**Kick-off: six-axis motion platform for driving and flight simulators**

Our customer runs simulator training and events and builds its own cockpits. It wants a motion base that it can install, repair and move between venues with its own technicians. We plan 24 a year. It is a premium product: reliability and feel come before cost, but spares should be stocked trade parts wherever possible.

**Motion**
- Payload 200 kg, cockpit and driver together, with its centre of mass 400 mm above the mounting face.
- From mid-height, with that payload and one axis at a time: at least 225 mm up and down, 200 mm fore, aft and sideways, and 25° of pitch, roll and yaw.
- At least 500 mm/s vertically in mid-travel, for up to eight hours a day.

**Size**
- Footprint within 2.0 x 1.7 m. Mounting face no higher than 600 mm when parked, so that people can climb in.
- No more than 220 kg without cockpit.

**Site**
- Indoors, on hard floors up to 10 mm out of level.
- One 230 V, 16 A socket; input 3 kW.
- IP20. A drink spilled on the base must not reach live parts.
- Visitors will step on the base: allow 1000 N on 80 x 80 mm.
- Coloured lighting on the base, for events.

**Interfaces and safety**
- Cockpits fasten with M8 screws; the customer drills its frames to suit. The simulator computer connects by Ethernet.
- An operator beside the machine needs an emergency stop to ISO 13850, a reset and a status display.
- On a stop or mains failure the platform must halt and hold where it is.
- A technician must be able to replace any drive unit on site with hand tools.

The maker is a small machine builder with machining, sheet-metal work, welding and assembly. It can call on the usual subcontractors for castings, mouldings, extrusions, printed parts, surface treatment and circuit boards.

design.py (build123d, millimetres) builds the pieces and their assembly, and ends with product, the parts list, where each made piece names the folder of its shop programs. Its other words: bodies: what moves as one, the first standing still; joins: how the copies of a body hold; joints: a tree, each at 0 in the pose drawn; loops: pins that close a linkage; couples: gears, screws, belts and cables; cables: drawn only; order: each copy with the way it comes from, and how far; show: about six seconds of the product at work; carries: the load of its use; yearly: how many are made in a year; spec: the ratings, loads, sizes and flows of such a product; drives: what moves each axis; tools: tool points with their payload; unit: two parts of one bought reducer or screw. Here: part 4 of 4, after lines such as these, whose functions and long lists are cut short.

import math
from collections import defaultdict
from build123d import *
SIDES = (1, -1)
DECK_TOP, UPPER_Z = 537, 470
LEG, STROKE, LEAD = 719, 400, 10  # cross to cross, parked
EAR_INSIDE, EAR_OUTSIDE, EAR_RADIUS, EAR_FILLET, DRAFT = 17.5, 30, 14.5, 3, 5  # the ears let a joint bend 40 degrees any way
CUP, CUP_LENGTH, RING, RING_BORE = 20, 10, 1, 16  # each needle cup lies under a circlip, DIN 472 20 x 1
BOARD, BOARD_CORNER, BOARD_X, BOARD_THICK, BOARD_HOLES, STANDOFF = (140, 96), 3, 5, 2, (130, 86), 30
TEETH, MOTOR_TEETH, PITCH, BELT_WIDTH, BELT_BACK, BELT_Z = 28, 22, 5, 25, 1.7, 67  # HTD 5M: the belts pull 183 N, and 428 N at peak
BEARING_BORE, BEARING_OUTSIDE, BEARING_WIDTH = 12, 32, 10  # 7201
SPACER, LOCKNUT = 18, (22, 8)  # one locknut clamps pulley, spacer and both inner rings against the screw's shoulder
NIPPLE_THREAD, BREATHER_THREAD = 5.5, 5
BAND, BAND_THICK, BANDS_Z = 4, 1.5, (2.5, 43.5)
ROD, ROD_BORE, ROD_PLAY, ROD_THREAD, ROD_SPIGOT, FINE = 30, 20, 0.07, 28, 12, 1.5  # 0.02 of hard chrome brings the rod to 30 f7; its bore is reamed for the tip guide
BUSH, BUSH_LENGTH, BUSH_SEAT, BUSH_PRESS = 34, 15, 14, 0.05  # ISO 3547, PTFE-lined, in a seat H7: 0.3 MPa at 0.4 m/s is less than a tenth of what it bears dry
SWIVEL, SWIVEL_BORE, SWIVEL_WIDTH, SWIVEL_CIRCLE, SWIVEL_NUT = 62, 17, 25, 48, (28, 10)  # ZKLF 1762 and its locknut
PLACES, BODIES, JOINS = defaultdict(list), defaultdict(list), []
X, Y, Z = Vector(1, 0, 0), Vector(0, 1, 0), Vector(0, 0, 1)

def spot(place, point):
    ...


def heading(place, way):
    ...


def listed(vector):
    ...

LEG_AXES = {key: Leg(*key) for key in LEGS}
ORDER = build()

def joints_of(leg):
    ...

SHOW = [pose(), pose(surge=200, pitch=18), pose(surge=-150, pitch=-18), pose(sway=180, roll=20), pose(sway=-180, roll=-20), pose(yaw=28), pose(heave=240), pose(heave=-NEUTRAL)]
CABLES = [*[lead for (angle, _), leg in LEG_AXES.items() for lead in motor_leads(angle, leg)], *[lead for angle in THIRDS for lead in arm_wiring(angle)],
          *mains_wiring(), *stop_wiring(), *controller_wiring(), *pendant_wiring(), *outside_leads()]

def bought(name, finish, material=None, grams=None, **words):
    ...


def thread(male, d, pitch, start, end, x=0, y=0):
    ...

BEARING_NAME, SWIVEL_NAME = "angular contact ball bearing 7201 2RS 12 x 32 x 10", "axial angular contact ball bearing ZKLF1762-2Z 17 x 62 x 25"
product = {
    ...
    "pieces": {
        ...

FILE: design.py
        "Screw bearing inner": bought(BEARING_NAME, "steel", "steel", 12),
        "Screw locknut": bought("round locknut M12 x 1 with locking screw", "blackened steel", "steel", 15, threads=[thread(False, BEARING_BORE, 1, 0, LOCKNUT[1])]),
        "Swivel outer": bought(SWIVEL_NAME, "steel", "steel", 360),
        "Swivel inner": bought(SWIVEL_NAME, "steel", "steel", 90),
        "Swivel locknut": bought("round locknut ZM17, M17 x 1, with locking screws", "blackened steel", "steel", 28, threads=[thread(False, SWIVEL_BORE, 1, 0, SWIVEL_NUT[1])]),
        "Guide band": bought(f"PTFE guide band {BAND} x {BAND_THICK}", "brown plastic", "PTFE", 2, flexible=True),
        "Rod bush": bought(f"wrapped plain bush ISO 3547 {ROD} x {BUSH} x {BUSH_LENGTH}, bronze, PTFE-lined, self-lubricating", "bronze", "bronze", 25),
        "Wiper": bought("rod wiper seal, press-in, 30 x 38 x 5", "black rubber", "rubber NBR", 3),
        "Grease nipple": bought("grease nipple DIN 71412 M6", "zinc steel", "steel", 3, threads=[thread(True, 6, 1, 0, -NIPPLE_THREAD)]),
        "Breather": bought("breather plug M5 with a sintered filter", "brass", "brass", 2, threads=[thread(True, 5, 0.8, 0, -BREATHER_THREAD)]),
        "Servo drive": bought("EtherCAT servo drive 230 V 1000 W, 18 A peak, 24 V logic, with two-channel safe torque off, fault contact, RS-485, 1 A brake output, braking resistor, fan and plugs", "dark grey plastic", "plastic", 1300),
        "Power supply": bought("slim enclosed power supply 230 V to 24 V 8.4 A 200 W, fused, short-circuit proof", "aluminium", "aluminium", 470),
        "Light supply": bought("encapsulated power supply 230 V to 24 V 2.5 A 60 W, class II, fused, short-circuit proof", "black plastic", "plastic", 230),
        "Contactor": bought("contactor, 2 poles, 230 V 32 A, with a mirror contact, coil 24 V DC with suppressor", "light grey plastic", "plastic", 350),
        "Terminal block": bought("distribution block L, N, PE, 3 x 8 ways, 400 V 32 A, finger safe", "blue plastic", "plastic", 110),
        "Drive block": bought("distribution block L, N, PE, 3 x 4 ways, 400 V 32 A, finger safe", "blue plastic", "plastic", 90),
        "Safety relay": bought("safety relay 24 V 4 W, PL e, two channels with short detection, monitored reset, 2 instant and 2 delayed force-guided contacts 6 A", "yellow plastic", "plastic", 235),
        "Ethernet module": bought("Ethernet module WIZ850io 3.3 V 0.5 W with RJ45 jack", "steel", "steel", 8),
        "Earth terminal": bought("crimp ring terminal M4", "brass", "brass", 2),
        "Earth tab": bought("weld-on earth tab 6.3 x 0.8", "steel", "steel", 1),
        "Breaker": bought("thermal circuit breaker 250 V 16 A, push to reset, panel mount", "black plastic", "plastic", 18, threads=[thread(True, 12, 1, 0, 11)]),
        "Breaker nut": bought("panel nut M12 x 1", "blackened steel", "steel", 1, threads=[thread(False, 12, 1, 0, 2.5)]),
        "Toothed washer": bought("toothed lock washer DIN 6798 A 4.3", "zinc steel", "steel", 0.14),
        "Grommet": bought("cable grommet for a 9 mm hole", "black rubber", "rubber", 0.25),
        "Edge trim": bought("edge grommet strip for 3 mm sheet, cut to length", "black rubber", "rubber", 1),
        "Standoff": bought(f"hexagon standoff M3 x {STANDOFF}, male and female", "brass", "brass", 6, threads=[thread(True, 3, 0.5, 0, -4), thread(False, 3, 0.5, STANDOFF, STANDOFF - 6)]),
        "Side light": bought("self-adhesive RGB LED strip 24 V 4 W", "#ff7a70 plastic", "plastic", 12),
        "Inner light": bought("self-adhesive RGB LED strip 24 V 3 W", "#ff2030 plastic", "plastic", 8),
        "Mains socket": bought("round mains inlet with pins, keyed, 20 mm series, 3 poles, 250 V 25 A", "black plastic", "plastic", 20, threads=[thread(True, 20, 1, 0, -12)]),
        "Mains plug": bought("round mains cable coupler with sleeves, keyed, 20 mm series, 3 poles, 250 V 25 A, clamp for 8 to 12 mm", "black plastic", "plastic", 35),
        "Wall plug": bought("moulded mains plug CEE 7/7, 250 V 16 A", "black plastic", "plastic", 45),
        "Pendant socket": bought("panel socket M12, A-coded, 17 poles, 30 V 1.5 A, with leads", "steel", "brass", 18, threads=[thread(True, 12, 1, 0, -12)]),
        "Pendant plug": bought("cable plug M12, A-coded, 17 poles, 30 V 1.5 A", "black plastic", "plastic", 15),
        "Data socket": bought("panel socket RJ45, IP65, with a moulded-in lead", "black plastic", "plastic", 25, threads=[thread(True, 20, 1, 0, -12)]),
        "Data plug": bought("sealed cable plug RJ45, IP65", "black plastic", "plastic", 20),
        "Network plug": bought("plug RJ45 with boot", "#d9d6c8 plastic", "plastic", 4),
        **{f"Panel nut M{d}": bought(f"panel nut M{d} x 1", "black plastic", "plastic", 2, threads=[thread(False, d, 1, 0, 4)]) for d in (12, 16, 20)},
        "Display": bought("LCD module 16 x 2, I2C, 5 V, blue backlight", "#3fb8ff plastic", "plastic", 35),
        "Stop button": bought("emergency stop button 16 mm, latching, two positive-opening normally closed contacts, 24 V 3 A", "#e2404c plastic", "plastic", 25, threads=[thread(True, 16, 1, 0, -14)]),
        "Toggle": bought("miniature toggle switch, spring return, 24 V 2 A", "steel", "steel", 5, threads=[thread(True, 6, 0.75, -3, 5)]),
        "Toggle nut": bought("panel nut M6 x 0.75", "zinc steel", "steel", 0.3, threads=[thread(False, 6, 0.75, 0, 1.6)]),
        "Lamp": {"bought": "LED 5", "finish": "#ff3020 plastic"},
        "Encoder": bought("rotary encoder EC11 with push switch", "steel", "steel", 6, threads=[thread(True, 7, 0.75, 0, 7)]),
        "Encoder nut": bought("panel nut M7 x 0.75", "zinc steel", "steel", 1, threads=[thread(False, 7, 0.75, 0, 2)]),
        "D-sub socket": bought("D-sub socket, 25 poles", "steel", "steel", 12),
        "Jack post": bought("D-sub jack post M3", "steel", "steel", 1, threads=[thread(True, 3, 0.5, 0, -8)]),
        "D-sub plug": bought("D-sub plug, 25 poles, moulded hood", "#d9d6c8 plastic", "plastic", 30),
    },
    "bodies": dict(BODIES),
    "joins": JOINS,
    "joints": [joint for leg in LEG_AXES.values() for joint in joints_of(leg)],
    "loops": [{"between": [leg.body("upper cross"), "deck"], "at": listed(spot(leg.arm, leg.high + X * side * (EAR_INSIDE + CUP_LENGTH / 2))), "axis": listed(heading(leg.arm, X))}
              for leg in LEG_AXES.values() if leg.number > 1 for side in SIDES],  # the two needle cups in the deck's yoke
    "couples": [couple for leg in LEG_AXES.values() for couple in (
        {"follows": leg.body("screw"), "drive": leg.body("leg"), "ratio": -360 / LEAD, "between": leg.parts["screw"], "unit": True},
        {"follows": leg.body("motor"), "drive": leg.body("screw"), "ratio": TEETH / MOTOR_TEETH, "between": leg.parts["pulleys"], "belt": leg.parts["belt"]})],
    # 3.2 Nm, set to 7.5 at peak, and 3000 rpm, geared down 28:22 on a lead of 10 at 90 %. The absolute encoders know each leg's length after any stop, so nothing is homed.
    # The controller admits no pose that bends a joint over 40 degrees or loads a standing leg over 2300 N. With 200 kg centred 400 over the deck, 25 degrees
    # of tilt at the neutral height take about 2150 N. Each drive keeps its own stroke limits and ramps its speed down over the last 40 mm before them.
    # The brake holds 5600 N and stops the moving deck alone when the mains fail; how far a leg slips from 25 degrees is to be tested
    "drives": [{"joint": leg.body("leg"), "by": leg.parts["motor"], "rated": 2300, "peak": 5400, "speed": 393, "brake": True} for leg in LEG_AXES.values()],
    "tools": [{"on": "Deck segment-1", "at": [0, 0, DECK_TOP], "payload_kg": 200}],
    "carries": [{"on": [f"Deck segment-{k}" for k in (1, 2, 3)], "newtons": 2000}],
    # Rails
    #   230 V 16 A: mains lead from the hub (filter, breaker, main switch) > mains socket > 16 A breaker, in the live core > terminal block > both supplies; 3 x 2.5 mm2
    #   230 V switched: terminal block > both poles of the contactor > drive block > two drives in each arm; 3 x 2.5 mm2. The controller scales the motion so that the drives
    #     draw 13 A at most, taken over a second (200 kg lifted at 530 mm/s need 1.3 kW at the rods); shorter peaks are borne by their DC links and by the breaker's delay
    #   24 V, 7 A of 8.4: power supply > controller J1; 1 mm2. From there by F1 (1 A) to 5 V (U1) and 3.3 V (U2), and by F2 (3 A) and J5 to the drives' logic, 1.8 A
    #   24 V safe, 5 A: J1 > trip relays K1 and K2 > J2 > safety relay. Of its two delayed contacts one feeds the contactor's coil and STO 1, the other the brakes and STO 2; 1 mm2
    #   24 V lights, 1.4 A of 2.5: light supply > J6 > F3 (2 A) > J3; 0.5 mm2. It shares only 0 V with the rest, so that a shorted strip stops nothing
    # Stop
    #   The button's two contacts, each on a pair of its own > pendant lead > the safety relay's two channels, which find a short or a break. Its instant contacts start
    #     the drives' quick stop and tell the controller (J2); 0.3 s later the delayed ones take torque and mains off the drives and close the brakes
    #   Only the pendant's toggle resets the relay, and only through the contactor's mirror contact, by the 5 mm 4-core coil lead
    #   Stop cable, 7 mm, 9 cores (0 V, logic 24 V, brakes' 24 V, STO 1, STO 2, quick stop, fault chain, RS-485 pair): safety relay > drive to drive round the three arms.
    #     The 5 mm watch lead joins its far end to J5 (logic 24 V, 0 V, fault chain, RS-485 pair), where the TVS array D5 guards the pair
    # Trip: K1 or K2 alone takes the safety relay's supply away, so that all six drives lose torque and all six brakes are closed 65 ms after the fault, until it is reset
    #   Both drop when any drive opens its fault contact: 2 mm of following error, a lost encoder or bus, an overload
    #   K2 drops when the processor A1 misses its heartbeat for 10 ms
    #   K1 drops when the monitor A4 does. It reads the six encoders by RS-485 every 5 ms, apart from A1 and EtherCAT, and withholds its heartbeat if the pose 0.12 s ahead
    #     would bend a joint over 40 degrees or load a leg over 2500 N. Where a runaway leg then comes to rest has still to be worked out;
    #     about 3000 N are expected there
    # Loads and inputs
    #   Motors 1 to 6, 5 A, 12 A at the set peak of 7.5 Nm: each on its own drive, 18 A peak, by its 8 mm lead (4 x 1.5 + 2 x 0.5 mm2)
    #   Brakes 1 to 6, 0.75 A: the drive's brake output, with its own clamp, by the pair in the motor lead
    #   Encoders 1 to 6, 5 V: the drive's encoder input, by the 6 mm screened lead. Each drive feeds its own fan; an arm's 60 W warm the 20 m3/h that pass it by 9 K
    #   Drives: EtherCAT from controller A3, drive to drive round the three arms. Computer: controller A2, by the data socket
    #   Display (5 V, through the level shifters Q6 and Q7), knob, lamp: controller J4, by the pendant socket and the 14-core pendant lead
    #   LED strips, 1.4 A: Q3 to Q5 on J3, by 3 mm 4-core leads
    #   Earth, 2.5 mm2: terminal block to the drive block, to a stud in each arm and to the centre lid; a second stud to each cover; drives, motors and power supply by their leads
    "cables": CABLES,
    "order": ORDER,
    "show": [{"move": strokes, "seconds": 1.1} for strokes in SHOW],
    "spec": {"size": [1745, 1539, DECK_TOP], "grams": 195000, "volts": 230, "watts": 3000, "ip": 20},
}
